We sell paint pumps to professional decorators, and they keep asking for a gun to go with them. I want our own airless spray gun: a hand gun on the pump's hose, for wall paint and solvent paint, used all day by people in gloves. Plan on 20,000 a year and about $30 to make, assembled. We're a metal fittings shop. Assembly is by hand at benches, our moulds have to open straight with no slides, and we can't work carbide.

The pump gives up to 248 bar, and I want the gun proofed at one and a half times that. The hose needs a 1/4-18 NPSM male thread with a 60 degree cone seat. Painters' own tip guards must screw on too, so the front needs a 7/8-14 UNF male thread. Keep it under 700 g without the hose and under 250 mm tall. Opening it at full pressure should take no more than 50 N at the middle of the grip, with no more than 3 mm of free travel at the trigger's end. It needs a safety lock that lets no paint out under a 150 N pull.

Grit and dried paint are the daily nuisance. Catch what we can before the tip, and let the painter clear a blocked tip in seconds without tools. He should be able to spray upright or sideways, the hose mustn't twist his wrist, and the gun should hang on a bucket rim. A flat hand laid across the front has to stay 25 mm from where the paint comes out, and if someone fires it with the tip off it mustn't throw one solid jet. Solvent can charge the gun, so I want no more than 1 Mohm from hose to tip.

---

**What 248 bar does to a hand tool**

Working pressure is 24.8 MPa and proof is 37.2 MPa. Every square millimetre under paint costs 25 N, so seal diameters decide most of this gun. The other loads are a 150 N pull on the locked trigger and a hose dragged sideways, which I also take as 150 N at the inlet.

**Paint through the handle**

The paint could climb a separate tube in front of the fingers, leaving the handle dry. That adds a pressure tube with two more joints, and a housing for a filter. I bring it up the handle instead. The 10 mm bore holds a long push-in filter, and in front of the fingers I need only a thin strap to guard them.

At its M16 neck the handle is about 14.2 mm across the thread root. At proof the hoop stress is 37.2 × (7.1² + 5²)/(7.1² − 5²), about 110 MPa, against a yield near 275 MPa for 6061-T6. A dragged hose also bends the neck with 150 × 145, about 22 N m, or some 100 MPa more along it. With the thread's notch, its fatigue has to be worked out before release. The mass limit settles the metal: the handle is some 35 cm³, which is 95 g in aluminium and 275 g in steel.

The body is aluminium too. Its nose is 18 mm wide round a 12.6 mm mouth, which also gives about 110 MPa at proof. The thinnest wall is 2 mm, between valve chamber and pivot hole, and only a proof test will settle that one.

**A valve that fingers can open**

A needle with its own ground cone would need carbide work and exact guiding. A bought 4.5 mm carbide ball finds its own centre in a bought carbide seat. It seals on a 3.18 mm circle, so paint holds it shut with 24.8 × 7.94 = 197 N.

The stem leaves through a PTFE packing, and paint pushes it outward. A 3 mm stem would be pushed with 175 N. A 1.6 mm wire sees 50 N, and I estimate 28 N of packing drag. The spring gives 20.7 N/mm × 5.5 mm = 114 N shut, which beats both.

Opening takes 197 − 50 + 114 + 28, about 290 N. The trigger meets the push pins 11.25 mm below its pivot and the middle of the grip is 85 mm below, so the fingers feel 290 × 11.25/85 = 38 N. That is the worst point, since the paint's hold on the ball goes once it lifts.

The trigger hangs in front of the packing and the needle comes out behind it. Two 2.5 mm pins, 10.5 mm either side of the needle, carry the push to a cap at the rear. A single pin would load the cap with 290 × 10.5, about 3 N m, and bend the needle.

**Lock against free travel**

A pin on a shaft in the trigger turns to stand between trigger and body. It needs room to swing past its seat, and a pin of fixed length would need 0.6 mm, because the parts stray. That seat is about 24 mm from the pivot, so the locked trigger would still move 1.4 degrees, or 0.28 mm at the push pins. These would then need about 0.4 mm of play. At the trigger's end, 152 mm from the pivot, this becomes 0.4/11.25 × 152 = 5.4 mm of free travel.

The stop pin is therefore threaded M2.5 into the lock shaft and set on each gun to a gap of 0.2 mm, which costs some bench time. The locked trigger then takes up 0.2 × 11.25/24 = 0.09 mm at the push pins, or about 0.16 mm with the play of pivot and lock shaft. I set the push pins' play to 0.22 mm, which gives 0.22/11.25 × 152 = 2.97 mm of free travel. Only 0.06 mm is left between the two, so free travel and lock are to be checked on each gun. The 2.97 mm leaves out the pivot, whose pin and holes let the trigger shift 0.1 mm: (0.22 + 0.1)/11.25 × 152 − 0.1 = 4.2 mm. The pivot needs a closer fit, with no more than 0.02 mm of shift, and the push pins' play must then be set to 0.2 mm.

**Clearing a clog, turning the fan**

A fixed tip has to come off to be cleaned. I put the orifice across an 11.1 mm cylinder that turns 180 degrees between stops, by a flag, so the pump blows the clog out backwards. Halfway round, the tip pulls out.

The guard turns with the tip to set the fan, and one hand nut on the 7/8-14 thread clamps the lot metal to metal. The guard's wings stand about 29 mm in front of the orifice.

With the tip off, paint leaves the 2.5 mm seat as a jet. The seat holder's bore therefore ends at a 2 mm bridge with four 2 mm holes round it: 12.6 mm² against the seat's 4.9 mm². This should break up the jet when tip and guard are both off. If only the tip is pulled out, a plain 3 mm bore in the saddle behind it would join the streams again. The saddle therefore ends in a 2 mm bridge of its own, with four 1.2 mm holes and 0.8 mm of metal between them. The four streams span 4 mm and leave through the guard housing's 6 mm mouth, so nothing there presses them together. With the guard on or off, the streams still aren't safe to touch.

The saddle's holes have 4.5 mm² against 0.145 mm² in the tip's slit, 31 times as much, so they take about a thousandth of the pressure, and a little more in thick paint. The 60 mesh filter stops grains over about 0.25 mm. The gap between these holes and the tip's sleeve is 0.7 mm, wider than the 0.55 mm that the paint has already passed round the needle head.

**A hose that turns under pressure**

If the swivel sealed on its 10.8 mm head, paint would thrust it with about 2.3 kN. I seal on a 5 mm quill, so the thrust is 24.8 × 19.6 = 490 N, which puts about 12 MPa on an acetal ring, against a yield near 65 MPa. Seals and head sit inside the handle's foot. Hung below it, they would add about 20 mm and use most of the height margin.

**An earth path through anodising**

Anodising insulates. The handle's two threads, the body's socket thread, its gasket face and its pivot hole are masked and left bare. The path runs from inlet through disc springs, swivel housing, handle, body, aluminium gasket and diffuser to the tip, and through the pivot to the trigger. The socket thread and pivot are greased, because bare aluminium galls.

**Making 20,000 for $30 each**

Cost shapes the handle: a fluted extrusion is pressure tube and grip in one, with no moulded grip to add. The body is drop forged, because a casting's pores may leak once bored, and cutting hook and spur from solid wastes metal and time. It gets 3 degrees of draft from its middle plane.

Trigger, strap and bracket are pressings. The rear cap and lock lever are zinc die castings. Most valve, swivel and tip pieces are turned, from hexagon bar where the size allows.

The acetal guard opens along the spray axis. Its slot for the tip runs out at the rear face, so no slide is needed. The nylon flag is moulded over its cylinder.

Carbide is bought, and only as ball, seat and orifice. Gasket, O-rings, disc springs, filter, nylon-insert nuts, shims and the lock's detent ball are also bought.

**Building it at a bench**

Needle, diffuser, trigger with lock, swivel, tip and guard are built separately. The needle goes into the body from the front. The trigger is hung on its pin, then come push pins, cap and needle nut. Gasket, strap and diffuser close the nose. Only then is the stop pin set, because the strap sets where the trigger rests. With the trigger held forward against the strap, a feeler measures the gap. The lock is then turned off so that the pin points down, the strap's loose lower end is sprung some 10 mm aside, and a long screwdriver brings the pin to 0.2 mm. A drop of thin thread locker holds it there. Filter, seal and handle follow, then bracket and swivel, then the guard. Last, the needle nut is set so that the cap stays loose while the locked trigger is pulled, and the unlocked trigger's end has no more than 3 mm of free travel.

**Check against the brief**

- **Pressure:** to be tested at 372 bar. The ball's crimp sees 296 N there and should hold about 530 N, an estimate to be confirmed by pull-out.
- **Threads and cone seat:** met, 1/4-18 NPSM with a 60 degree cone and 7/8-14 UNF.
- **Mass:** estimated at 620 g, to be weighed.
- **Height:** met, about 222 mm over the hook against 250 mm.
- **Trigger force:** met by calculation, 38 N against 50 N. The packing drag in it is to be measured.
- **Free travel:** missed as drawn, 4.2 mm against 3 mm, until the pivot fits closer and the play is set to 0.2 mm, and to be checked on every gun.
- **Lock at 150 N:** not shown yet, with 0.09 mm taken up out of 0.22 mm, or an estimated 0.16 mm with the play of pivot and lock shaft. The stop pin carries 150 × 85/24, about 530 N, and the give under it is still to be worked out. The lock is to be checked on every gun.
- **Grit and clogs:** met, with a 60 mesh filter in the handle and a tip that reverses by hand.
- **Fan direction and hanging:** met, by the hand nut and the body's hook.
- **Hose twist:** the swivel turns; its torque under pressure is to be tested.
- **Hand distance:** met, about 29 mm against 25 mm.
- **Gloves:** about 40 mm between trigger and strap at mid-grip, to be tried in gloves.
- **Solvent paint:** FKM seals swell in acetone and other ketones, so the buyer has to say which thinners are used.
- **Jet with the tip off:** four separate streams as drawn, to be tested both with tip and guard off and with only the tip pulled out. Pressure must still be relieved before the tip comes off.
- **Earth:** to be measured on every gun.
- **Moulds and carbide:** met, with no slides and all carbide bought.
- **Cost:** not costed; quotes and bench times are to be summed against $30. The extruded handle, forged body, pressings and small carbide pieces serve it.

Two weak spots remain. The strap may bend if the gun drops a metre onto it, and must be made stiffer. The handle seal creeps, so the handle can be screwed 1 mm further in before the seal must be renewed.

The gun's release waits for the closer pivot, for the neck's fatigue and the lock's give to be worked out, and for the saddle to pass a jet test with the tip pulled out.

design.py (build123d, millimetres) builds the pieces and their assembly, and ends with product, the parts list, where each made piece names the folder of its shop programs. Its other words: bodies: what moves as one, the first standing still; joins: how the copies of a body hold; joints: a tree, each at 0 in the pose drawn; after: joints that move first; holds_by: the pair that keeps a setting, or hand, or load; stops: copies that meet at the end of a range; followers: pushed along until they touch; springs: their two ends; order: each copy with the way it comes from, and how far; show: about six seconds of the product at work; stands: false if it is held, hung or bolted down; comes_out: pulls right out; yearly: how many are made in a year; spec: the ratings, loads, sizes and flows of such a product; turn: leaves its place by turning. Part 1 of 2:

FILE: design.py
"""Airless spray gun. In the gun's frame x runs back along the needle from the body's nose, and z up from the needle."""
from functools import cache
from math import cos, radians, sin, sqrt, tan

from build123d import *


# Threads: (major diameter, pitch)
INLET_THREAD = (13.3, 25.4 / 18)  # 1/4-18 NPSM hose thread
GUARD_THREAD = (22.2, 25.4 / 14)  # 7/8-14 UNF tip guard thread, as short as the standard guards take
NOSE_THREAD, HOLDER_THREAD, TAIL_THREAD = (12, 1), (10, 1), (5, 0.8)
SOCKET_THREAD, FOOT_THREAD, CORE_THREAD = (16, 1.5), (14, 1), (8, 0.75)
M4 = (4, 0.7)
HEX = 19
RUN_OUT = 1.7  # plain shank between a fine thread and its shoulder
REAM_SHORT = 0.6  # a reamer stops so far off the floor

# Body
BODY_L, NOSE_W, STEP_X, BODY_DRAFT, STOCK = 54, 18, 30.5, 3, 1.2
HOOK_T, HOOK_AT, HOOK_R, HOOK_BACK, THROAT_AT, THROAT_R = 8.5, (15, 26.2), 18.8, 44, (13.2, 25.6), 12
SPUR_Z, FLANK_CUTTER, FLANK_Z = -16.5, 12, -11
SPOT_D, SPOT_L, SPOT_DROP = 8, 2, 2.4  # the seat for the lock's stop pin, milled square to the pin
RAKE, SOCKET_X, SOCKET_DROP, SOCKET_D = 17, 24.3, 42.5, 24
SPUR = [(33, 10.5, -36, 8), (40, 11.8, -34.5, 8), (45.5, 11.3, -30.5, 5), (50, 10.5, -27, 2), (56, 9.8, -24.8, 1.3), (61, 8.6, -23.2, 1.3), (64.6, 6.2, -22.3, 1.3),
        (66.2, 3, -21.7, 1.3)]  # sections: x, half width, underside, edge radius
SOCKET = [(-35, 8, 65, 5), (-28, 10.2, 62, 6), (-20, 12.2, 55, 6), (-10.5, 13.4, 47, 6.5), (-5, 11.6, 62, 10)]  # sections: place, radius, half wedge angle, nose radius
NOSE_TAP, CHAMBER_D, CHAMBER_L, GLAND_D, GLAND_L, TAIL_BORE = 14, 11, 40, 7, 45.5, 5.2
NOSE_MOUTH, SOCKET_MOUTH = (12.6, 1.5), (16.6, 3.5)  # counterbores that start the threads and take their run-outs
COLLAR_ROOM = (22.3, 1)  # a recess in the rim: the handle bears on its seal alone, and can be screwed so much further in
SOCKET_TAP, SOCKET_L, FILTER_D, FILTER_SEAT, FEED_D = 21.7, 24, 7, 6, 5
PIVOT, PIVOT_D, PIVOT_HOLE, SHIM_D, SHIM_T = (23, 10), 4.9, 5, 10, 0.2
PIVOT_SLOT, PIVOT_RELIEF = (1.2, 1.2), 3.1
PIN_D, PIN_L, PIN_Y, PIN_PLAY = 2.5, 35.8, 10.5, 0.22  # the needle nut sets the play: more than the locked trigger can take up
PIN_HOLE, PIN_SOCKET = 2.6, 2.8  # in the body and in the carrier

# Trigger; outlines are corners (x, z) or (x, z, radius), with y for x in FLARE
TRIGGER_T, TRIGGER_W, GRIP_W, TRIGGER_R, PUSH_X, PULL = 1.5, 21.6, 15, 4.5, 21.3, 13.3
SPINE = [(-2, 20), (-7.6, -29, 14), (0.8, -46, 26), (-3, -78, 110), (-12, -108, 150), (-19.5, -128, 14), (-36, -140)]
FLARE = [(TRIGGER_W / 2, 30), (TRIGGER_W / 2, -27, 30), (GRIP_W / 2, -47, 30), (GRIP_W / 2, -150)]
CHEEK = [(-12, -18.9), (2.2, -17.9, 4), (7.3, 11.5, 5), (27.5, 15.5, 4.6), (27.9, 5, 4), (PUSH_X, 5, 1), (PUSH_X, -4, 1), (15.5, -5.3, 2), (14, -22, 30),
         (12.3, -58, 120), (1.9, -92, 200), (-12.5, -124.5, 40), (-21, -134, 6), (-25.5, -134.6), (-27.5, -131), (-30, -100)]

# Trigger lock
LOCK, LOCK_D, LOCK_HOLE, LOCK_TILT, LOCK_TURN = (8.3, -15.4), 6, 6.1, 8, 105
STOP_THREAD, STOP_REACH, STOP_GAP = (2.5, 0.45), 10.9, 0.2  # the pin is screwed to this gap once the strap is on, and still swings past its seat
STOP_L, STOP_TAP, STOP_SLOT = 11, -0.8, (0.4, 0.8)  # the tapped hole lets the pin go 0.7 mm further in
LEVER_R, LEVER_TIP_R, LEVER_L, LEVER_H, LEVER_TILT, LEVER_SEAT, LEVER_BORE = 5, 2.6, 12.5, 9, 20, 6, 5
# Angles about the lock shaft are seen from the lever's side, up from the rear, with the lock on
DOG_R, DOG_H, DOG_FROM, DOG_ANGLE = 4.3, 2.5, 303, 32  # a dog under the lever runs in a window of the cheek and ends the turn both ways
DETENT_D, DETENT_R, DETENT_AT, DETENT_LIFT = 2, 5.6, 40, 0.45  # a ball under the lever drops into a dimple at each end
LOCK_SPRING = dict(wire=0.8, outer=8, active_coils=3, free_length=10, fitted_length=6)  # 13 N on the ball, 80 N mm to leave a dimple
LOCK_NUT_D, LOCK_NUT_L, STUD_RELIEF = 10, 5.5, (3, 1.2)

# Strap and bracket
STRAP_T, STRAP_W, NECK_W, NECK, EYE_D = 1.2, 12, 7, (9, 27), 23
EYE_HOLE, GASKET_T, BEDDING = 15.1, 1.5, 0.15  # the diffuser's step stands proud of the eye, and beds so far into the soft gasket
TONGUE_W, TONGUE_L, TONGUE_R, TONGUE_BACK, STRAP_HOLE, STRAP_HOLE_AT = 3.5, 7.3, 1.8, 2.5, 6, 14.5
BARB_W, BARB_L, TONGUE_OFF = 5.4, 2.5, 1.6  # the barbs pass the bracket's hole only at its middle
BRACKET_T, BRACKET_R, BRACKET_END_R, BRACKET_L, BRACKET_HOLE = 3, 11, 7.5, 20, 6
BRACKET_BORE, SHOULDER_D, SHOULDER_L = 15.8, 15.6, 3.3  # the bracket turns freely on the swivel housing

# Handle and swivel, measured down the rake from the socket's rim
HANDLE_D, HANDLE_L, COLLAR_D, COLLAR_L, FOOT_D, FOOT_L = 24, 103, 22, 14, 18.5, 8.5
FLUTES = (HANDLE_D, 11.3, 1.6, 24)  # outside, root radius, flute radius, count
FLAT_AF, FLAT_L, FLAT_TURN = 21, 16, 20
HANDLE_BORE, FOOT_TAP, FOOT_DRILL, HANDLE_RUN_OUT = 10, 17.5, 20.5, 2.5
SEAL_L, WEDGE = 3, 0.3  # tightened by hand, the handle's cone beds so far into a new seal
CONE_D = 14  # the cone runs on behind the seal and shuts it in
HOUSING_L, FITTING_GAP, FITTING_HEX_L, FITTING_NECK_D, FITTING_NECK_L, FITTING_L = 14, 0.4, 7, 11.3, 4.5, 20.6
SPIGOT_L, SPIGOT_RELIEF, SWIVEL_BORE, SWIVEL_FLOOR, THRUST_L, STEM_BORE = 19, (12.7, 1.5), 11, -10, 2, 8.08
CORE_BORE, CORE_BORE_L, QUILL_BORE = 3.5, 28, 3
QUILL_D, QUILL_L = 5, 6  # the core is sealed on this thin end, so that the paint thrusts it with only 490 N
CORE_HEX, CORE_HEX_L, CORE_HEAD_L = 7, 3.5, 3  # a box spanner holds the core while the fitting is tightened
CORE_TAP, CORE_FLOOR, CORE_SEAT, CORE_END_D, CORE_CONE = 10, 12.5, 6, 6.8, 1.3  # the core's cone seals in the fitting's seat
CORD, CORD_SQUEEZE = 1.5, 0.3  # of the O-rings; the squeeze is that of the one under the handle's floor
SWIVEL_GLAND_L, SWIVEL_GROOVE, SWIVEL_LIP = 5.3, (7.6, 2, 4.1), 7
DISC_D, DISC_BORE, DISC_T, DISC_H = 16, 8.2, 0.4, 0.75  # fitted height; 0.9 when free
FILTER_L = 104

# Diffuser and valve
DIFFUSER_NECK, DIFFUSER_HEX_L = 3, 5.5
DIFFUSER_THREAD_L, DIFFUSER_TAIL, DIFFUSER_BORE = 13.5, 13.5, 7
HOLDER_HEX, HOLDER_HEAD, HOLDER_GAP, HOLDER_RELIEF, HOLDER_TAP, HOLDER_BORE, SEAT_FLOOR = 14, 2.5, 0.5, (8.6, 2), 13, 3, 18
BAFFLE_T, BYPASS_D, BYPASS_AT, BYPASS_L, BYPASSES = 2, 2, 1.9, 4.5, 4
SEAT_D, SEAT_L, SEAT_BORE, SEAT_CONE, SEAT_WASHER_T, BALL_D = 8.9, 3, 2.5, 3.6, 0.8, 4.5
NEEDLE_D, CRIMP_D, CRIMP_L, HEAD_D, HEAD_LIP, FLANGE_T = 1.6, 3.4, 6, 5.9, 1, 1.5  # the lip is crimped over the ball, and lifts it against the paint
TAIL_GAP, TAIL_THREAD_L, TAIL_SLOT = 1.5, 11, (1, 1.2)  # a screwdriver in the slot holds the needle while its nut is set
VALVE_SPRING = dict(wire=1.8, outer=10.2, active_coils=7.5, free_length=28, fitted_length=22.5)  # 114 N against 50 N of paint on the stem and 28 N of drag
HEAD_FLANGE_D, SPRING_SPIGOT, RAM_L = 9.5, 6.3, 2.5
PACKING_L, PACKING_BORE = 2, NEEDLE_D - 0.05  # spring and paint press it tight
BACKING_T, BACKING_BORE, LIFT = 2, NEEDLE_D + 0.1, 2.39
CAP_GAP, CAP_L, CAP_R, CAP_END_R, CAP_CONE_Z = 0.3, 15, 14, 8, 4.5
CAP_CORE, CAP_FLOOR, CAP_RECESS = (19, 11, 3.5), 7, 13  # cored pocket, and room for a box spanner

# Tip, guard and guard nut
TIP_X, TIP_D, TIP_HOLE, TIP_HALF, SHANK_D, SHANK_TOP = -40.7, 11.1, 11.15, 10, 7.5, 28
JET_D, JET_NOSE_D, JET_SEAT, JET_FLANGE, JET_NOSE, SLEEVE_L, SLEEVE_BORE = 4.5, 2.8, -2.5, 3, 1.8, 4.3, 2
JET_BORE, JET_BORE_L, DOME_D, DOME_Z, JET_NOTCH, JET_VEE = 1.5, 2.2, 0.75, 3.95, 0.8, 45
ORIFICE_D = 0.43  # the round hole that has the slit's area
FAN_W, FAN_L, FAN_FLOOR, FAN_TURN = 4, 7, -4, 164.5
SADDLE_D, SADDLE_BORE, SADDLE_SPIGOT, SADDLE_HORN, SEAL_GAP, SQUEEZE = 9.9, 4.2, (6, 1.5), 3.9, 2.5, 0.5
STREAM_D, STREAM_AT = 1.2, 1.4  # holes in the saddle's bridge, which keep the streams apart when the tip is out
GUARD_X, GUARD_W, GUARD_H, GUARD_CORNER, GUARD_FRONT, VEE_X, VEE_R, WING_T = -34.2, 29, 32, 5.5, -53, -44.5, 5, 4.2
BARREL_D, BARREL_FRONT = 18, -52
BARREL_SEAT_D, BARREL_TAPER, BARREL_FLANGE_D, BARREL_FLANGE_T, MOUTH_D = 17, 0.35, 20.1, 2.3, 6
CATCH_X, CATCH_D, CATCH_L = -49.5, 15.9, 2.5  # the guard's bead snaps into this groove of the housing
CATCH_ROOM = 0.25  # the groove runs on past the bead, which clicks in before the guard meets its shoulder
HUB = [(GUARD_X, 0.15, 0.15), (-46.7, 0, 0), (-50, 0.6, 0.8), (GUARD_FRONT, 2, 3.5)]  # sections: x, inset across, inset in height
GUARD_WALL, ROOF_T, CORING_L, MOULD_DRAFT = 2.3, 2.6, 16, 0.6
WING = [(-46.7, 10.8, 7.5, 9, 28), (-50, 13.4, 13, 12, 22), (-57, 15.6, 20, 12, 13), (-63, 16.2, 25.5, 10.5, -6), (-67.8, 14, 30.6, 9.5, -46),
        (-69.5, 8.5, 33.2, 9, -80), (-69.7, 0, 33.8, 9, -90)]  # sections of a wing's loop: x, y, z, depth along x, lean
NUT_L, NUT_D, NUT_RING_D, NUT_RING_L, NUT_END_D, NUT_CONE_L = 24, 32.6, 27.6, 5.2, 25.2, 5.5
NUT_GROOVE_D, NUT_GROOVE_L = 26.4, 1.2
NUT_LIP, NUT_HOLE, NUT_TAP = 2.8, 18.2, 18
SCALLOPS = (NUT_D, 14.8, 22, 8)  # outside, root radius, flute radius, count
FLAG_T, FLAG_HUB_D, FLAG_COLLAR_D, FLAG_COLLAR_T = 3, 12.2, 16.4, 2.8
FLAG_SLOT, FLAG_EYE, FLAG_DIMPLE = (-19.3, 39), (-21, 39), (12.4, 35)
LUG_R, LUG_W, LUG_STOP = 7.6, 4, (6.5, 2.2)  # the stops' place and width
FLAG = [(-25.2, 43.3, 0.5), (-25.4, 41.2, 0.5), (-27.8, 41, 0.8), (-27.8, 38.6), (-21.4, 34.2, 2),
        (-5.5, 33, 3), (-5.5, 26.3), (18.5, 27.8, 1), (22.6, 33.9, 1), (21, 40.4, 2), (15.6, 44.6, 1), (-1, 42.6, 30)]

# Places that follow from the sizes
EYE_X = -GASKET_T - STRAP_T
DIFFUSER_HEX_Z = DIFFUSER_THREAD_L + DIFFUSER_NECK
DIFFUSER_STEP_Z = DIFFUSER_HEX_Z + DIFFUSER_HEX_L
DIFFUSER_TAIL_Z = DIFFUSER_STEP_Z + STRAP_T + BEDDING
DIFFUSER_L = DIFFUSER_TAIL_Z + DIFFUSER_TAIL
DIFFUSER_X = EYE_X - DIFFUSER_STEP_Z
FACE_X = DIFFUSER_X - HOLDER_GAP - HOLDER_HEAD
SEAT_X = DIFFUSER_X + SEAT_FLOOR - SEAT_WASHER_T - SEAT_L
HOLDER_L = SEAT_X - SEAT_WASHER_T - FACE_X
BALL_X = SEAT_X + SEAT_L - SEAT_CONE / 2 + BALL_D / sqrt(2)
HEAD_X = BALL_X - HEAD_LIP
PACKING_X = GLAND_L - BACKING_T - PACKING_L
SPRING_X = PACKING_X - RAM_L - FLANGE_T - VALVE_SPRING["fitted_length"]
HEAD_FLANGE_Z = SPRING_X - HEAD_X
HEAD_L = HEAD_FLANGE_Z + FLANGE_T + CRIMP_L
CAP_X, TAIL_X, PIN_X = BODY_L + CAP_GAP, GLAND_L + TAIL_GAP, PUSH_X + PIN_PLAY
TAIL_L, NEEDLE_L = CAP_X + CAP_L - TAIL_X, TAIL_X + CRIMP_L - SPRING_X - FLANGE_T
PIN_SEAT = PIN_X + PIN_L - CAP_X
NUT_X = FACE_X - BARREL_FLANGE_T - NUT_LIP
SADDLE_L = FACE_X - SEAL_GAP - TIP_X - SADDLE_HORN
FILTER_FLOOR = SOCKET_L + FILTER_SEAT + 1
ROOF_Z = GUARD_H / 2 - ROOF_T
DIMPLE_DEPTH = DETENT_LIFT + DETENT_D / 2 * (sqrt(2) - 1)
DIMPLES = [(DETENT_R * cos(radians(angle)), DETENT_R * sin(radians(angle))) for angle in (DETENT_AT, DETENT_AT - LOCK_TURN)]
LOCK_Y = TRIGGER_W / 2 + LOCK_SPRING["fitted_length"]
SHAFT_Y = -TRIGGER_W / 2 - LEVER_SEAT
HOUSING_S = HANDLE_L + SHOULDER_L
FITTING_S = HOUSING_S + HOUSING_L + FITTING_GAP
CORE_SHOULDER = QUILL_L + CORE_HEX_L + CORE_HEAD_L
CORE_S = HOUSING_S + SWIVEL_FLOOR - THRUST_L - CORE_SHOULDER
CORE_THREAD_Z = FITTING_S - CORE_S
CORE_L = CORE_THREAD_Z + CORE_FLOOR + CORE_CONE - (CORE_END_D - CORE_SEAT) / 2
SWIVEL_GLAND_S = HOUSING_S - SPIGOT_L
SWIVEL_FLANGE_L = SWIVEL_GLAND_S - HANDLE_L + FOOT_DRILL - CORD + CORD_SQUEEZE
DISC_RECESS = 2 * DISC_H - FITTING_GAP
HEIGHT = (SOCKET_DROP + FITTING_S + FITTING_L) * cos(radians(RAKE)) + INLET_THREAD[0] / 2 * sin(radians(RAKE))
NEEDLE_AXIS = Plane.YZ.location
RAKED = Pos(SOCKET_X, 0, 0) * Rot(0, 180 - RAKE, 0) * Pos(0, 0, SOCKET_DROP)  # z runs down the handle, x forward
SPOT = Pos(LOCK[0], 0, LOCK[1]) * Rot(0, -LOCK_TILT, 0) * Pos(STOP_REACH + STOP_GAP, 0, 0)  # x runs along the stop pin
DETENT = Rot(0, 0, DETENT_AT - LEVER_TILT) * Pos(DETENT_R, 0, DETENT_D / 2 - DETENT_LIFT)  # the ball's place in the lever
HOOKED = (RAKED * Pos(BRACKET_L - TONGUE_OFF, 0, HANDLE_L - 1.15)).position
STRAP_PATH = [(EYE_X + STRAP_T / 2, 0), (EYE_X + STRAP_T / 2, -15.5, 5), (-39, -35, 15), (-50.5, -94, 290), (-43, -162.5, 13), (HOOKED.X, HOOKED.Z, TONGUE_R),
              (HOOKED.X + TONGUE_L * sin(radians(RAKE)), HOOKED.Z - TONGUE_L * cos(radians(RAKE)))]


def corners(d):
    return d / cos(radians(30))


def core_d(thread):
    return round(thread[0] - thread[1], 1)


def hexagon_rows(af, z0, z1):
    """A hexagon's envelope, with its corners turned off at 30 degrees."""
    d = corners(af) + 0.1
    drop = (d - af + 0.4) / 2 * tan(radians(30))
    return [(af - 0.4, z0), (d, z0 + drop), (d, z1 - drop), (af - 0.4, z1)]


# Turned outlines: rows (diameter, z) or (diameter, z, chamfer)
DIFFUSER = [(GUARD_THREAD[0], 0, 1.3), (GUARD_THREAD[0], DIFFUSER_THREAD_L), (HEX - 0.4, DIFFUSER_THREAD_L), (HEX - 0.4, DIFFUSER_HEX_Z),
            (GUARD_THREAD[0], DIFFUSER_HEX_Z), (GUARD_THREAD[0], DIFFUSER_STEP_Z, 0.6), (EYE_HOLE - 0.2, DIFFUSER_STEP_Z), (EYE_HOLE - 0.2, DIFFUSER_TAIL_Z),
            (NOSE_THREAD[0], DIFFUSER_TAIL_Z), (NOSE_THREAD[0], DIFFUSER_L, 0.7)]
HOLDER = [*hexagon_rows(HOLDER_HEX, 0, HOLDER_HEAD), (HOLDER_RELIEF[0], HOLDER_HEAD), (HOLDER_RELIEF[0], HOLDER_HEAD + HOLDER_RELIEF[1]), (HOLDER_THREAD[0], HOLDER_HEAD + HOLDER_RELIEF[1]),
          (HOLDER_THREAD[0], HOLDER_L - 3.5), (SEAT_D - 0.2, HOLDER_L - 2.8), (SEAT_D - 0.2, HOLDER_L)]
SEAT = [(SEAT_D, 0), (SEAT_D, SEAT_L, 0.2)]
HEAD = [(HEAD_D, 0, 0.3), (HEAD_D, HEAD_FLANGE_Z - FLANGE_T), (HEAD_FLANGE_D, HEAD_FLANGE_Z - FLANGE_T), (HEAD_FLANGE_D, HEAD_FLANGE_Z), (SPRING_SPIGOT, HEAD_FLANGE_Z),
        (SPRING_SPIGOT, HEAD_FLANGE_Z + FLANGE_T, 0.3), (CRIMP_D, HEAD_FLANGE_Z + FLANGE_T), (CRIMP_D, HEAD_L, 0.2)]
TAIL = [(CRIMP_D, 0, 0.2), (CRIMP_D, CRIMP_L), (TAIL_THREAD[0], CRIMP_L + 1.5), (TAIL_THREAD[0], TAIL_L, 0.6)]
SPRING_SEAT = [(GLAND_D - 0.1, 0), (GLAND_D - 0.1, RAM_L), (CHAMBER_D - 0.3, RAM_L), (CHAMBER_D - 0.3, RAM_L + FLANGE_T, 0.2), (SPRING_SPIGOT, RAM_L + FLANGE_T),
               (SPRING_SPIGOT, RAM_L + FLANGE_T + 3, 0.4)]  # its ram shuts the packing in
PACKING = [(GLAND_D + 0.04, 0), (GLAND_D + 0.04, PACKING_L, 0.3)]
BACKING_WASHER = [(GLAND_D - 0.25, 0), (GLAND_D - 0.25, BACKING_T, 0.1)]
HANDLE = [(11.6, 1.65 - WEDGE - SOCKET_L), (CONE_D, SEAL_L + 0.45 - WEDGE - SOCKET_L), (CONE_D, SEAL_L + 1.2 - SOCKET_L), (SOCKET_THREAD[0], SEAL_L + 2.5 - SOCKET_L),
          (SOCKET_THREAD[0], 0),  # cone and thread
          (COLLAR_D, 0, 0.3), (COLLAR_D, COLLAR_L - 0.6), (HANDLE_D + 0.2, COLLAR_L + 0.5), (HANDLE_D + 0.2, HANDLE_L - FOOT_L - 0.3), (FOOT_D, HANDLE_L)]
HANDLE_SEAL = [(core_d(SOCKET_THREAD) + 0.04, 0), (core_d(SOCKET_THREAD) + 0.04, SEAL_L)]  # stays in the socket when the handle comes off
HANDLE_SEAL_BORE = [(HANDLE_BORE, 0), (HANDLE_BORE, 1.5), (11.4, 1.5), (13.4, SEAL_L)]

HOUSING = [(FOOT_THREAD[0], -SPIGOT_L, 0.7), (FOOT_THREAD[0], -SHOULDER_L - SPIGOT_RELIEF[1]), (SPIGOT_RELIEF[0], -SHOULDER_L - SPIGOT_RELIEF[1]), (SPIGOT_RELIEF[0], -SHOULDER_L),
           (SHOULDER_D, -SHOULDER_L), (SHOULDER_D, 0), *hexagon_rows(HEX, 0, HOUSING_L)]
CORE = [(QUILL_D - 1, 0), (QUILL_D, 1.4), (QUILL_D, QUILL_L), (corners(CORE_HEX) + 0.1, QUILL_L), (corners(CORE_HEX) + 0.1, QUILL_L + CORE_HEX_L), (SWIVEL_BORE - 0.2, QUILL_L + CORE_HEX_L),
        (SWIVEL_BORE - 0.2, CORE_SHOULDER), (CORE_THREAD[0], CORE_SHOULDER), (CORE_THREAD[0], CORE_L - 5), (CORE_END_D, CORE_L - 4.3), (CORE_END_D, CORE_L, CORE_CONE)]
SWIVEL_GLAND = [(core_d(FOOT_THREAD) - 0.1, 0), (core_d(FOOT_THREAD) - 0.1, SWIVEL_FLANGE_L), (HANDLE_BORE - 0.6, SWIVEL_FLANGE_L), (HANDLE_BORE - 0.6, SWIVEL_GLAND_L, 0.3)]
THRUST_RING = [(SWIVEL_BORE - 0.1, 0), (SWIVEL_BORE - 0.1, THRUST_L, 0.1)]

FITTING = [*hexagon_rows(HEX, 0, FITTING_HEX_L), (FITTING_NECK_D, FITTING_HEX_L), (FITTING_NECK_D, FITTING_HEX_L + FITTING_NECK_L), (INLET_THREAD[0], FITTING_HEX_L + FITTING_NECK_L),
           (INLET_THREAD[0], FITTING_L, 1)]
FITTING_CONE = [(4.5, FITTING_L - 4.5 / 2 / tan(radians(30))), (9, FITTING_L)]  # the hose's 60 degree cone seat
BARREL = [(BARREL_SEAT_D - BARREL_TAPER, BARREL_FRONT - TIP_X, 0.5), (BARREL_SEAT_D, GUARD_X - TIP_X), (BARREL_D, GUARD_X - TIP_X), (BARREL_D, FACE_X - TIP_X - BARREL_FLANGE_T),
          (BARREL_FLANGE_D, FACE_X - TIP_X - BARREL_FLANGE_T), (BARREL_FLANGE_D, FACE_X - TIP_X, 0.3)]
GUARD_BORE = [(BARREL_SEAT_D - 0.1, GUARD_FRONT - 1), (BARREL_SEAT_D - 0.2, CATCH_X), (CATCH_D + 0.1, CATCH_X), (CATCH_D + 0.1, CATCH_X + 1), (BARREL_SEAT_D - BARREL_TAPER, CATCH_X + CATCH_L - 0.1),
              (BARREL_SEAT_D - 0.08, GUARD_X)]
GUARD_NUT = [(NUT_RING_D, 0, 0.5), (NUT_RING_D, NUT_RING_L - NUT_GROOVE_L), (NUT_GROOVE_D, NUT_RING_L - NUT_GROOVE_L), (NUT_GROOVE_D, NUT_RING_L),
             (NUT_D + 0.2, NUT_RING_L, 0.9), (NUT_D + 0.2, NUT_L - NUT_CONE_L), (NUT_END_D, NUT_L)]
CYLINDER = [(TIP_D, -TIP_HALF, 0.8), (TIP_D, TIP_HALF), (SHANK_D, TIP_HALF), (SHANK_D, SHANK_TOP, 1)]
JET = [(JET_D + 0.03, 0), (JET_D + 0.03, JET_FLANGE - 1), (JET_D - 0.4, JET_FLANGE - REAM_SHORT), (JET_D - 0.4, JET_FLANGE), (JET_NOSE_D - 0.2, JET_FLANGE), (JET_NOSE_D - 0.2, JET_FLANGE + JET_NOSE, 0.5)]
SLEEVE = [(JET_D + 0.03, 0), (JET_D + 0.03, SLEEVE_L, 0.3)]
SADDLE = [(SADDLE_D, SADDLE_HORN), (SADDLE_D, SADDLE_HORN + SADDLE_L), (SADDLE_SPIGOT[0], SADDLE_HORN + SADDLE_L), (SADDLE_SPIGOT[0], SADDLE_HORN + SADDLE_L + SADDLE_SPIGOT[1], 0.2)]
SADDLE_SEAL = [(SADDLE_D + 0.3, 0), (SADDLE_D + 0.3, 0.5), (SADDLE_D - 1, 1.2), (SADDLE_D - 1, SEAL_GAP + SQUEEZE)]  # its bead holds the saddle in the housing
LOCK_SHAFT = [(LEVER_BORE + 0.05, SHAFT_Y, 0.4), (LEVER_BORE + 0.05, -TRIGGER_W / 2), (LOCK_D, -TRIGGER_W / 2), (LOCK_D, LOCK_Y), (STUD_RELIEF[0], LOCK_Y),
              (STUD_RELIEF[0], LOCK_Y + STUD_RELIEF[1]), (M4[0], LOCK_Y + STUD_RELIEF[1]), (M4[0], LOCK_Y + LOCK_NUT_L, 0.5)]
STOP_PIN = [(STOP_THREAD[0], 0, 0.3), (STOP_THREAD[0], STOP_L, 0.15)]
LOCK_NUT = [(LOCK_NUT_D, 0), (LOCK_NUT_D, LOCK_NUT_L, 0.5)]
PIVOT_PIN = [(8, -2.5, 0.5), (8, 0), (PIVOT_D, 0), (PIVOT_D, TRIGGER_W + 0.2), (PIVOT_RELIEF, TRIGGER_W + 0.2), (PIVOT_RELIEF, TRIGGER_W + 1.2),
             (M4[0], TRIGGER_W + 1.2), (M4[0], TRIGGER_W + 5.4, 0.4)]


def points(rows):
    """The corners (radius, z) of a turned outline, from the axis to the axis, with the chamfers cut."""
    plain = [Vector(0, rows[0][1]), *(Vector(row[0] / 2, row[1]) for row in rows), Vector(0, rows[-1][1])]
    cut = [plain[0]]
    for before, here, after, row in zip(plain, plain[1:], plain[2:], rows):
        cut += [here + (other - here).normalized() * row[2] for other in (before, after)] if row[2:] else [here]
    return [(p.X, p.Y) for p in (*cut, plain[-1])]


def outline(plane, rows):
    """A flat face from corners (u, v) or (u, v, radius)."""
    with BuildSketch(plane) as sketch:
        with BuildLine():
            Polyline([row[:2] for row in rows], close=True)
        make_face()
        for u, v, *radius in rows:
            if radius:
                fillet(sketch.vertices().sort_by_distance((u, v, 0))[0], radius[0])
    return sketch.sketch


def turned(rows, mode=Mode.ADD):
    """Revolves an outline about z into the part that is being built."""
    revolve(outline(Plane.XZ, points(rows)), Axis.Z, mode=mode)


def drilled(d, z0, z1, at=Location()):
    with Locations(at * Pos(0, 0, (z0 + z1) / 2)):
        Cylinder(d / 2, abs(z1 - z0), mode=Mode.SUBTRACT)


def flats(af, z0, z1):
    """Leaves a hexagon between z0 and z1."""
    with BuildSketch(Plane.XY.offset(z0)) as scrap:
        Circle(af)
        RegularPolygon(af / 2, 6, major_radius=False, mode=Mode.SUBTRACT)
    extrude(scrap.sketch, z1 - z0, mode=Mode.SUBTRACT)


def solid(rows):
    with BuildPart() as part:
        turned(rows)
    return part.part


def bush(rows, bore):
    with BuildPart() as part:
        turned(rows)
        drilled(bore, rows[0][1], rows[-1][1])
    return part.part


def ring(outer, bore, length):
    return bush([(outer, 0), (outer, length)], bore)


def across(x, z, y=0):
    """A place on an axis across the gun; its z points to the far side."""
    return Pos(x, y, z) * Rot(-90, 0, 0)


def drafted(face, width, edge):
    """A side outline forged to a width, with draft from the parting and round edges."""
    with BuildPart() as part:
        extrude(face, width / 2, taper=BODY_DRAFT)
        fillet(max(part.faces(), key=lambda f: abs(f.center().Y)).edges(), edge)
        mirror(about=Plane.XZ)
    return part.part


def egg(s, r, angle, nose):
    """A section of the handle socket: round behind, drawn out to a blunt wedge in front."""
    x, y = r * sin(radians(angle)), r * cos(radians(angle))
    with BuildSketch(Plane.XY.offset(s)) as section:
        with BuildLine():
            ThreePointArc((x, y), (-r, 0), (x, -y))
            FilletPolyline((x, -y), (r * r / x, 0), (x, y), radius=nose)
        make_face()
    return section.sketch


def spur_section(x, half_width, bottom, edge):
    fall = half_width * tan(radians(BODY_DRAFT))
    half = [(0, SPUR_Z), (half_width, SPUR_Z - fall, 1), (half_width, bottom + fall, edge), (0, bottom)]
    return outline(Plane.YZ.offset(x), half + [(-y, *rest) for y, *rest in half[2:0:-1]])


def diamond(plane, ridge, top, bottom, lower_slope, edge):
    """The section of the body's rear block and of the cap: a ridge on each side for the push pins."""
    half = [(ridge - top * 0.68, top), (ridge, 0, edge), (ridge + bottom * lower_slope, bottom)]
    return outline(plane, [(0, top + 0.6), *half, (0, bottom - 0.6), *[(-y, *rest) for y, *rest in half[::-1]]])


@cache
def forging():
    """The body as forged, with stock on nose, flanks, rear face and socket rim."""
    with BuildSketch(Plane.XZ) as hook:
        with BuildLine():
            back = CenterArc(HOOK_AT, HOOK_R, HOOK_BACK, 170 - HOOK_BACK)
            throat = CenterArc(THROAT_AT, THROAT_R, -80, 246)
            Line(back @ 1, throat @ 1)
            tail = back @ 0 - (back % 0) * ((BODY_L + STOCK - 0.3 - (back @ 0).X) / sin(radians(HOOK_BACK)))
            Polyline(back @ 0, tail, (tail.X, 5), ((throat @ 0).X, 5), throat @ 0)
        make_face()
        fillet(hook.vertices().sort_by(Axis.X)[:2], 1.8)
    nose = outline(Plane.XZ, [(-STOCK - 0.8, -11.3, 3.4), (STEP_X + 0.3, -11.3, 3.4), (STEP_X + 0.3, 16, 5), (19, 16, 6), (11, 11.8, 10), (-STOCK - 0.8, 11.5, 3.4)])
    with BuildPart() as block:
        loft([diamond(Plane.YZ.offset(STEP_X - 2), 15.3, 19, -19, 0.45, 2), diamond(Plane.YZ.offset(BODY_L + 2), 13.4, 11.3, -19, 0.45, 2)])
        ends = [(BODY_L + STOCK, 0), (BODY_L + STOCK - 0.8, 16), (STEP_X - 0.5, 16), (STEP_X - 1.5, 0)]
        extrude(outline(Plane.XY, ends + [(x, -y) for x, y in ends[2:0:-1]]), 20, both=True, mode=Mode.INTERSECT)
    with BuildPart() as spur:
        loft([spur_section(*row) for row in SPUR])
    with BuildPart() as socket:
        loft([egg(*row) for row in SOCKET[:-1]])
        loft([egg(*row) for row in SOCKET[-2:]])
        turned([(SOCKET_D + 0.7, -9), (SOCKET_D, STOCK - 0.5), (SOCKET_D - 2, STOCK), (0.1, STOCK + 0.6)])
    gusset = outline(Plane.XZ, [(11, -8), (11, -10.5), (17.5, -11.5, 4), (18.2, -17), (23, -17), (23, -8)])
    with BuildPart() as body:
        add(block.part)
        add(RAKED * socket.part)
        fillet(body.edges(Select.NEW), 2.5)
        add([drafted(hook.sketch, HOOK_T, 1.2), drafted(nose, NOSE_W + 1.8, 2.6), drafted(gusset, 6, 1), spur.part])
    return body.part


def make_body():
    with BuildPart() as body:
        add(forging())
        with Locations((-10, 0, 0)):
            Box(20, 40, 30, mode=Mode.SUBTRACT)
        with Locations((BODY_L + 10, 0, SPUR_Z + 20.5)):
            Box(20, 40, 40, mode=Mode.SUBTRACT)
        with BuildSketch(Plane.YZ):
            with Locations([(side * (NOSE_W + FLANK_CUTTER) / 2, FLANK_Z + 20) for side in (-1, 1)]):
                SlotCenterToCenter(40, FLANK_CUTTER, rotation=90)
        extrude(amount=STEP_X, mode=Mode.SUBTRACT)
        with BuildSketch(Plane(SPOT * NEEDLE_AXIS)):
            SlotCenterPoint((0, -SPOT_DROP - SPOT_L / 2), (0, -SPOT_DROP), SPOT_D)
        extrude(amount=-STOP_REACH, mode=Mode.SUBTRACT)
        for d, depth in NOSE_MOUTH, (NOSE_THREAD[0], NOSE_TAP), (CHAMBER_D, CHAMBER_L), (GLAND_D, GLAND_L - REAM_SHORT), (GLAND_D - 0.2, GLAND_L), (TAIL_BORE, BODY_L):
            drilled(d, 0, depth, NEEDLE_AXIS)
        for y in -PIN_Y, PIN_Y:
            drilled(PIN_HOLE, STEP_X, BODY_L, Pos(0, y, 0) * NEEDLE_AXIS)
        drilled(PIVOT_HOLE, -NOSE_W, NOSE_W, across(*PIVOT))
        drilled(30, 0, 5, RAKED)
        for d, depth in COLLAR_ROOM, SOCKET_MOUTH, (SOCKET_THREAD[0], SOCKET_TAP), (core_d(SOCKET_THREAD), SOCKET_L), (FILTER_D, FILTER_FLOOR - REAM_SHORT), (FILTER_D - 0.2, FILTER_FLOOR), (FEED_D, SOCKET_DROP):
            drilled(d, 0, -depth, RAKED)
    return body.part


@cache
def channel(inset=0):
    """The trigger's outer form, or with an inset its inner one, running on to the rear."""
    side = outline(Plane.XZ, [*SPINE, (45, SPINE[-1][1]), (45, SPINE[0][1])])
    front = outline(Plane.YZ, FLARE + [(-y, *rest) for y, *rest in FLARE[::-1]])
    if inset:
        side, front = (offset(face, -inset, kind=Kind.INTERSECTION, mode=Mode.PRIVATE) for face in (side, front))
    with BuildPart() as form:
        extrude(side, 20, both=True)
        extrude(front, 50, both=True, mode=Mode.INTERSECT)
        fillet([e for e in form.edges() if e.center().X < 2 and abs(e.center().Y) > 1], TRIGGER_R - inset)
    return form.part


def sector(radius, start, angle):
    with BuildSketch() as wedge:
        with BuildLine():
            arc = CenterArc((0, 0), radius, start, angle)
            Polyline(arc @ 1, (0, 0), arc @ 0)
        make_face()
    return wedge.sketch


def lock_window():
    """The near cheek's hole for the lock shaft, with the way of the lever's dog."""
    with BuildSketch() as window:
        Circle(LOCK_HOLE / 2)
        add(sector(DOG_R + 0.1, DOG_FROM - LOCK_TURN, DOG_ANGLE + LOCK_TURN))
    return window.sketch


def make_trigger():
    cheek = Plane.XZ.offset(TRIGGER_W / 2) * Pos(LOCK)
    with BuildPart() as trigger:
        add(channel())
        add(channel(TRIGGER_T), mode=Mode.SUBTRACT)
        extrude(outline(Plane.XZ, CHEEK), 20, both=True, mode=Mode.INTERSECT)
        drilled(PIVOT_HOLE, -20, 20, across(*PIVOT))
        drilled(LOCK_HOLE, 0, 20, across(*LOCK))
        extrude(cheek * lock_window(), 2 * TRIGGER_T, both=True, mode=Mode.SUBTRACT)
        with Locations([cheek * Pos(place) for place in DIMPLES]):
            Cone(0, DIMPLE_DEPTH, DIMPLE_DEPTH, align=(Align.CENTER, Align.CENTER, Align.MAX), mode=Mode.SUBTRACT)
    return trigger.part


def strap_frame(k):
    """A plane on the strap's k-th straight: x along it, y across it."""
    a, b = (Vector(x, 0, z) for x, z, *_ in STRAP_PATH[k:k + 2])
    return Plane(a, x_dir=b - a, z_dir=(b - a).cross(Vector(0, 1, 0)))


def make_strap():
    with BuildSketch(Plane.XZ) as side:
        with BuildLine():
            FilletPolyline([row[:2] for row in STRAP_PATH], radius=[row[2] for row in STRAP_PATH[1:-1]])
        trace(line_width=STRAP_T)
    sole = strap_frame(4)
    end, barb = sole.to_local_coords(Vector(HOOKED)).X, TONGUE_L - BARB_L
    with BuildPart() as strap:
        extrude(side.sketch, STRAP_W / 2, both=True)
        for way in 1, -1:
            extrude(outline(strap_frame(1), [(u, way * v) for u, v in ((-9, NECK_W / 2), (NECK[0], NECK_W / 2), (NECK[1], STRAP_W / 2), (NECK[1], 9), (-9, 9))]), 30, both=True, mode=Mode.SUBTRACT)
            extrude(outline(sole, [(u, way * v) for u, v in ((end - TONGUE_BACK, TONGUE_W / 2), (end - TONGUE_BACK, 9), (end + 9, 9), (end + 9, TONGUE_W / 2))]), 3, both=True, mode=Mode.SUBTRACT)
            extrude(outline(strap_frame(5), [(u, way * v) for u, v in ((2, TONGUE_W / 2), (barb, TONGUE_W / 2), (barb, BARB_W / 2), (9, BARB_W / 2), (9, 9), (2, 9))]), 1, both=True, mode=Mode.SUBTRACT)
        drilled(STRAP_HOLE, -2, 2, sole.location * Pos(end - STRAP_HOLE_AT, 0, 0))
        with BuildSketch(Plane.YZ.offset(EYE_X)):
            Circle(EYE_D / 2)
        extrude(amount=STRAP_T)
        drilled(EYE_HOLE, EYE_X, 0, NEEDLE_AXIS)
    return strap.part


def teardrop(big, small, length):
    """Two circles and their tangents."""
    x = (big - small) / length
    y = sqrt(1 - x * x)
    with BuildSketch() as drop:
        with BuildLine():
            head = ThreePointArc((big * x, big * y), (-big, 0), (big * x, -big * y))
            tail = ThreePointArc((length + small * x, -small * y), (length + small, 0), (length + small * x, small * y))
            Line(head @ 1, tail @ 0)
            Line(tail @ 1, head @ 0)
        make_face()
    return drop.sketch


def make_bracket():
    with BuildPart() as bracket:
        extrude(teardrop(BRACKET_R, BRACKET_END_R, BRACKET_L), BRACKET_T)
        drilled(BRACKET_BORE, 0, BRACKET_T)
        drilled(BRACKET_HOLE, 0, BRACKET_T, Pos(BRACKET_L, 0, 0))
    return bracket.part


def fluted(d, root, radius, count):
    """The section of an extrusion with hollow flutes."""
    with BuildSketch() as section:
        Circle(d / 2)
        with PolarLocations(root + radius, count):
            Circle(radius, mode=Mode.SUBTRACT)
    return section.sketch


def make_handle():
    with BuildPart() as handle:
        turned(HANDLE)
        extrude(fluted(*FLUTES), HANDLE_L, both=True, mode=Mode.INTERSECT)
        with Locations([(side * (FLAT_AF / 2 + 2), 0, HANDLE_L - FLAT_L / 2) for side in (-1, 1)]):
            Box(4, HANDLE_D, FLAT_L, mode=Mode.SUBTRACT)
        drilled(HANDLE_BORE, -SOCKET_L, HANDLE_L)
        drilled(core_d(FOOT_THREAD), HANDLE_L - FOOT_DRILL, HANDLE_L)
        drilled(FOOT_THREAD[0], HANDLE_L - FOOT_TAP, HANDLE_L)
    return handle.part

def make_handle_seal():
    with BuildPart() as seal:
        turned(HANDLE_SEAL)
        turned(HANDLE_SEAL_BORE, Mode.SUBTRACT)
    return seal.part


def make_filter():
    """Push-in gun filter, plugged at its foot. A narrow bead on its thin spigot holds it lightly, and the flow seats its collar."""
    with BuildPart() as element:
        turned([(FILTER_D - 0.5, -FILTER_SEAT), (FILTER_D + 0.05, 1 - FILTER_SEAT), (FILTER_D + 0.05, 1.4 - FILTER_SEAT), (FILTER_D - 0.15, 1.7 - FILTER_SEAT), (FILTER_D - 0.15, 0),
                (9.5, 0), (9.5, 1.2), (7.5, 1.2), (7.5, FILTER_L - FILTER_SEAT, 1)])
        drilled(FILTER_D - 1.2, -FILTER_SEAT, 0)
        drilled(FEED_D, -FILTER_SEAT, FILTER_L - FILTER_SEAT - 4)
        with Locations([(0, 0, z) for z in range(15, 90, 17)]):
            Box(10, 1.5, 14, mode=Mode.SUBTRACT)
            Box(1.5, 10, 14, mode=Mode.SUBTRACT)
    return element.part


def make_swivel_housing():
    with BuildPart() as housing:
        turned(HOUSING)
        flats(HEX, 0, HOUSING_L)
        drilled(SWIVEL_BORE, -SPIGOT_L, SWIVEL_FLOOR)
        drilled(STEM_BORE, SWIVEL_FLOOR, HOUSING_L)
    return housing.part

def make_swivel_core():
    with BuildPart() as core:
        add(bush(CORE, QUILL_BORE))
        drilled(CORE_BORE, CORE_L - CORE_BORE_L, CORE_L)
        flats(CORE_HEX, QUILL_L, QUILL_L + CORE_HEX_L)
    return core.part


def make_swivel_gland():
    with BuildPart() as gland:
        add(bush(SWIVEL_GLAND, QUILL_D + 0.05))
        drilled(*SWIVEL_GROOVE)
        drilled(SWIVEL_LIP, SWIVEL_GROOVE[2], SWIVEL_GLAND_L)
    return gland.part


def make_thrust_ring():
    return bush(THRUST_RING, CORE_THREAD[0] + 0.1)


def make_disc_spring():
    with BuildPart() as disc:
        revolve(outline(Plane.XZ, [(DISC_D / 2, 0), (DISC_D / 2, DISC_T), (DISC_BORE / 2, DISC_H), (DISC_BORE / 2, DISC_H - DISC_T)]), Axis.Z)
    return disc.part


def make_inlet_fitting():
    with BuildPart() as fitting:
        turned(FITTING)
        flats(HEX, 0, FITTING_HEX_L)
        for d, depth in (DISC_D + 0.5, DISC_RECESS), (CORE_THREAD[0], CORE_TAP), (core_d(CORE_THREAD), CORE_FLOOR), (FITTING_CONE[0][0], FITTING_L):
            drilled(d, 0, depth)
        turned([(CORE_SEAT, CORE_FLOOR), (CORE_SEAT - 2, CORE_FLOOR + 1)], Mode.SUBTRACT)
        turned(FITTING_CONE, Mode.SUBTRACT)
    return fitting.part


def make_diffuser():
    with BuildPart() as diffuser:
        turned(DIFFUSER)
        flats(HEX, DIFFUSER_THREAD_L, DIFFUSER_STEP_Z)
        for d, depth in (HOLDER_THREAD[0], HOLDER_TAP), (core_d(HOLDER_THREAD), SEAT_FLOOR), (DIFFUSER_BORE, DIFFUSER_L):
            drilled(d, 0, depth)
    return diffuser.part


def make_seat_holder():
    with BuildPart() as holder:
        turned(HOLDER)
        flats(HOLDER_HEX, 0, HOLDER_HEAD)
        drilled(HOLDER_BORE, BAFFLE_T, HOLDER_L)
        with PolarLocations(BYPASS_AT, BYPASSES):
            drilled(BYPASS_D, 0, BYPASS_L)
    return holder.part


def make_seat():
    with BuildPart() as seat:
        add(bush(SEAT, SEAT_BORE))
        with Locations((0, 0, SEAT_L)):
            CounterSinkHole(SEAT_BORE / 2, SEAT_CONE / 2, counter_sink_angle=90)
    return seat.part


def make_needle_head():
    with BuildPart() as head:
        turned(HEAD)
        drilled(BALL_D, 0, HEAD_LIP + BALL_D / 2)
        drilled(NEEDLE_D, HEAD_L - CRIMP_L, HEAD_L)
    return head.part


def make_needle():
    return solid([(NEEDLE_D, 0), (NEEDLE_D, NEEDLE_L)])


def make_needle_tail():
    with BuildPart() as tail:
        turned(TAIL)
        drilled(NEEDLE_D, 0, CRIMP_L)
        with Locations((0, 0, TAIL_L)):
            Box(10, TAIL_SLOT[0], 2 * TAIL_SLOT[1], mode=Mode.SUBTRACT)
    return tail.part


def make_spring_seat():
    return bush(SPRING_SEAT, NEEDLE_D + 0.2)


def make_packing():
    return bush(PACKING, PACKING_BORE)


def make_seat_washer():
    return ring(SEAT_D, DIFFUSER_BORE, SEAT_WASHER_T)


def make_backing_washer():
    return bush(BACKING_WASHER, BACKING_BORE)


def make_spring(sizes):
    return ring(sizes["outer"], sizes["outer"] - 2 * sizes["wire"], sizes["fitted_length"])


def make_valve_spring():
    return make_spring(VALVE_SPRING)


def make_lock_spring():
    return make_spring(LOCK_SPRING)


def make_push_pin():
    return solid([(PIN_D, 0), (PIN_D, PIN_L)])


def make_carrier():
    with BuildPart() as cap:
        revolve(outline(Plane.XZ, [(0, 0), (CAP_R, 0), (CAP_R - 0.1, CAP_CONE_Z, 2), (CAP_END_R, CAP_L, 1.2), (0, CAP_L)]), Axis.Z)
        loft([diamond(Plane.XY.offset(z), ridge, 16, -16, 0.68, 2) for z, ridge in ((0, 13.5), (CAP_L, 13))], mode=Mode.INTERSECT)
        with BuildSketch(Plane.XY.offset(CAP_L)):
            Circle(CAP_RECESS / 2)
        extrude(amount=CAP_FLOOR - CAP_L, taper=3, mode=Mode.SUBTRACT)
        with BuildSketch():
            SlotOverall(*CAP_CORE[:2], rotation=90)
        extrude(amount=CAP_CORE[2], taper=4, mode=Mode.SUBTRACT)
        fillet([e for z in (CAP_CORE[2], CAP_FLOOR) for e in cap.edges().filter_by_position(Axis.Z, z - 0.01, z + 0.01) if e.bounding_box().size.Z < 0.01], 0.6)
        drilled(TAIL_BORE, 0, CAP_L)
        for x in -PIN_Y, PIN_Y:
            drilled(PIN_SOCKET, 0, PIN_SEAT, Pos(x, 0, 0))
    return cap.part


def make_pivot_pin():
    with BuildPart() as pin:
        turned(PIVOT_PIN)
        with Locations((0, 0, PIVOT_PIN[0][1])):
            Box(10, PIVOT_SLOT[0], 2 * PIVOT_SLOT[1], mode=Mode.SUBTRACT)
    return pin.part


def make_lock_lever():
    with BuildPart() as lever:
        extrude(teardrop(LEVER_R, LEVER_TIP_R, LEVER_L), LEVER_H, taper=6)
        extrude(outline(Plane.XZ, [(-6, 0), (16, 0), (16, LEVER_H - 2.5), (3, LEVER_H - 0.3, 20), (-6, LEVER_H - 0.3)]), 6, both=True, mode=Mode.INTERSECT)
        fillet([e for e in lever.edges() if e.bounding_box().min.Z > 5 and e.bounding_box().size.X > 0.3], 0.7)
        extrude(sector(DOG_R, DOG_FROM - LEVER_TILT, DOG_ANGLE), DOG_H, dir=(0, 0, -1))
        drilled(LOCK_HOLE + 0.1, -DOG_H, 0)
        drilled(LEVER_BORE, 0, LEVER_SEAT + 0.5)
        drilled(DETENT_D - 0.05, -DETENT_D / 2, DETENT_D / 2, DETENT)
    return lever.part


def make_lock_shaft():
    with BuildPart() as shaft:
        turned(LOCK_SHAFT)
        drilled(STOP_THREAD[0], STOP_TAP, LOCK_D, NEEDLE_AXIS)
        drilled(core_d(STOP_THREAD), STOP_TAP - 1, 0, NEEDLE_AXIS)
    return shaft.part


def make_stop_pin():
    with BuildPart() as pin:
        turned(STOP_PIN)
        with Locations((0, 0, STOP_L)):
            Box(10, STOP_SLOT[0], 2 * STOP_SLOT[1], mode=Mode.SUBTRACT)
    return pin.part


def make_lock_nut():
    return bush(LOCK_NUT, M4[0])


def vee(plane, x0, *radius):
    """The square notch that lets the fan out of guard and guard housing."""
    return outline(plane, [(VEE_X - x0 - 20, 20), (VEE_X - x0, 0, *radius), (VEE_X - x0 - 20, -20)])


def make_guard_housing():
    with BuildPart() as barrel:
        turned(BARREL)
        add(Pos(0, 0, CATCH_X - CATCH_ROOM - TIP_X) * ring(BARREL_D, CATCH_D, CATCH_ROOM + CATCH_L), mode=Mode.SUBTRACT)
        drilled(SADDLE_D + 0.1, 0, FACE_X - TIP_X)
        drilled(MOUTH_D, BARREL_FRONT - TIP_X, 0)
        drilled(TIP_HOLE, -BARREL_D, BARREL_D, Rot(90, 0, 0))
        extrude(vee(Plane.ZY, TIP_X), BARREL_D, both=True, mode=Mode.SUBTRACT)
    return barrel.part


def make_guard_nut():
    with BuildPart() as nut:
        turned(GUARD_NUT)
        extrude(fluted(*SCALLOPS), NUT_L, mode=Mode.INTERSECT)
        for d, start in (NUT_HOLE, 0), (core_d(GUARD_THREAD), NUT_LIP), (GUARD_THREAD[0], NUT_L - NUT_TAP):
            drilled(d, start, NUT_L)
    return nut.part


def wing_section(x, y, z, depth, lean):
    out = Vector(0, cos(radians(lean)), -sin(radians(lean)))
    half = [(depth / 2, WING_T / 2 - 0.25, 1.6), (0, WING_T / 2), (-depth / 2, WING_T / 2 - 0.25, 1.6)]
    return outline(Plane((x, y, z), x_dir=(1, 0, 0), z_dir=Vector(1, 0, 0).cross(out)), half + [(-u, -v, *r) for u, v, *r in half])


def hub_section(x, inset_y, inset_z):
    w, h = GUARD_W / 2 - inset_y, GUARD_H / 2 - inset_z
    corner = GUARD_CORNER - 0.6 * inset_y
    quarter = [(w, h - corner, 1.2), (w - corner, h, 1.2)]
    half = quarter + [(-y, z, r) for y, z, r in quarter[::-1]]
    return outline(Plane.YZ.offset(x), half + [(-y, -z, r) for y, z, r in half])


def make_tip_guard():
    loop = WING + [(x, -y, z, depth, -180 - lean) for x, y, z, depth, lean in WING[-2::-1]]
    with BuildPart() as wings:
        loft([wing_section(*row) for row in loop])
        mirror(about=Plane.XY)
    with BuildPart() as coring:
        extrude(hub_section(GUARD_X, GUARD_WALL, ROOF_T), CORING_L, dir=(-1, 0, 0), taper=MOULD_DRAFT)
        with BuildSketch(Plane.YZ.offset(GUARD_X)):
            Circle(BARREL_SEAT_D / 2 + GUARD_WALL - 0.3)
        extrude(amount=-CORING_L, taper=-MOULD_DRAFT, mode=Mode.SUBTRACT)
        for z in -4.5, 4.5:
            extrude(outline(Plane.XZ, [(GUARD_X, z - 0.8), (GUARD_X, z + 0.8), (GUARD_FRONT, z + 1), (GUARD_FRONT, z - 1)]), GUARD_W, both=True, mode=Mode.SUBTRACT)
        for y in -LUG_STOP[0], LUG_STOP[0]:  # the stops for the flag's lug
            x, half = TIP_X - LUG_W / 2, LUG_STOP[1] / 2
            extrude(outline(Plane.XY, [(x, y - half), (x, y + half), (GUARD_FRONT, y + half + 0.2), (GUARD_FRONT, y - half - 0.2)]), GUARD_H, dir=(0, 0, 1), mode=Mode.SUBTRACT)
        extrude(vee(Plane.XZ, -3.6, VEE_R + GUARD_WALL), GUARD_W, both=True, mode=Mode.SUBTRACT)
    with BuildPart() as guard:
        loft([hub_section(*row) for row in HUB], ruled=True)
        extrude(vee(Plane.XZ, 0, VEE_R), GUARD_W, both=True, mode=Mode.SUBTRACT)
        add(wings.part)
        add(coring.part, mode=Mode.SUBTRACT)
        add(NEEDLE_AXIS * solid(GUARD_BORE), mode=Mode.SUBTRACT)
        extrude(Pos(TIP_X + 10, 0, -TIP_HALF - 1) * Rot(0, 0, 180) * teardrop(TIP_D / 2 + 0.35, TIP_D / 2 + 0.2, 10), GUARD_H, mode=Mode.SUBTRACT)
    return guard.part

def make_tip_cylinder():
    with BuildPart() as cylinder:
        turned(CYLINDER)
        drilled(JET_D, JET_SEAT + REAM_SHORT, TIP_D, NEEDLE_AXIS)
        drilled(JET_D - 0.2, JET_SEAT, TIP_D, NEEDLE_AXIS)
        drilled(JET_NOSE_D, -TIP_D, 0, NEEDLE_AXIS)
        with BuildSketch(Plane.YZ.offset(FAN_FLOOR)):
            SlotOverall(FAN_L, FAN_W, rotation=90)
        extrude(amount=-TIP_D, mode=Mode.SUBTRACT)
    return cylinder.part
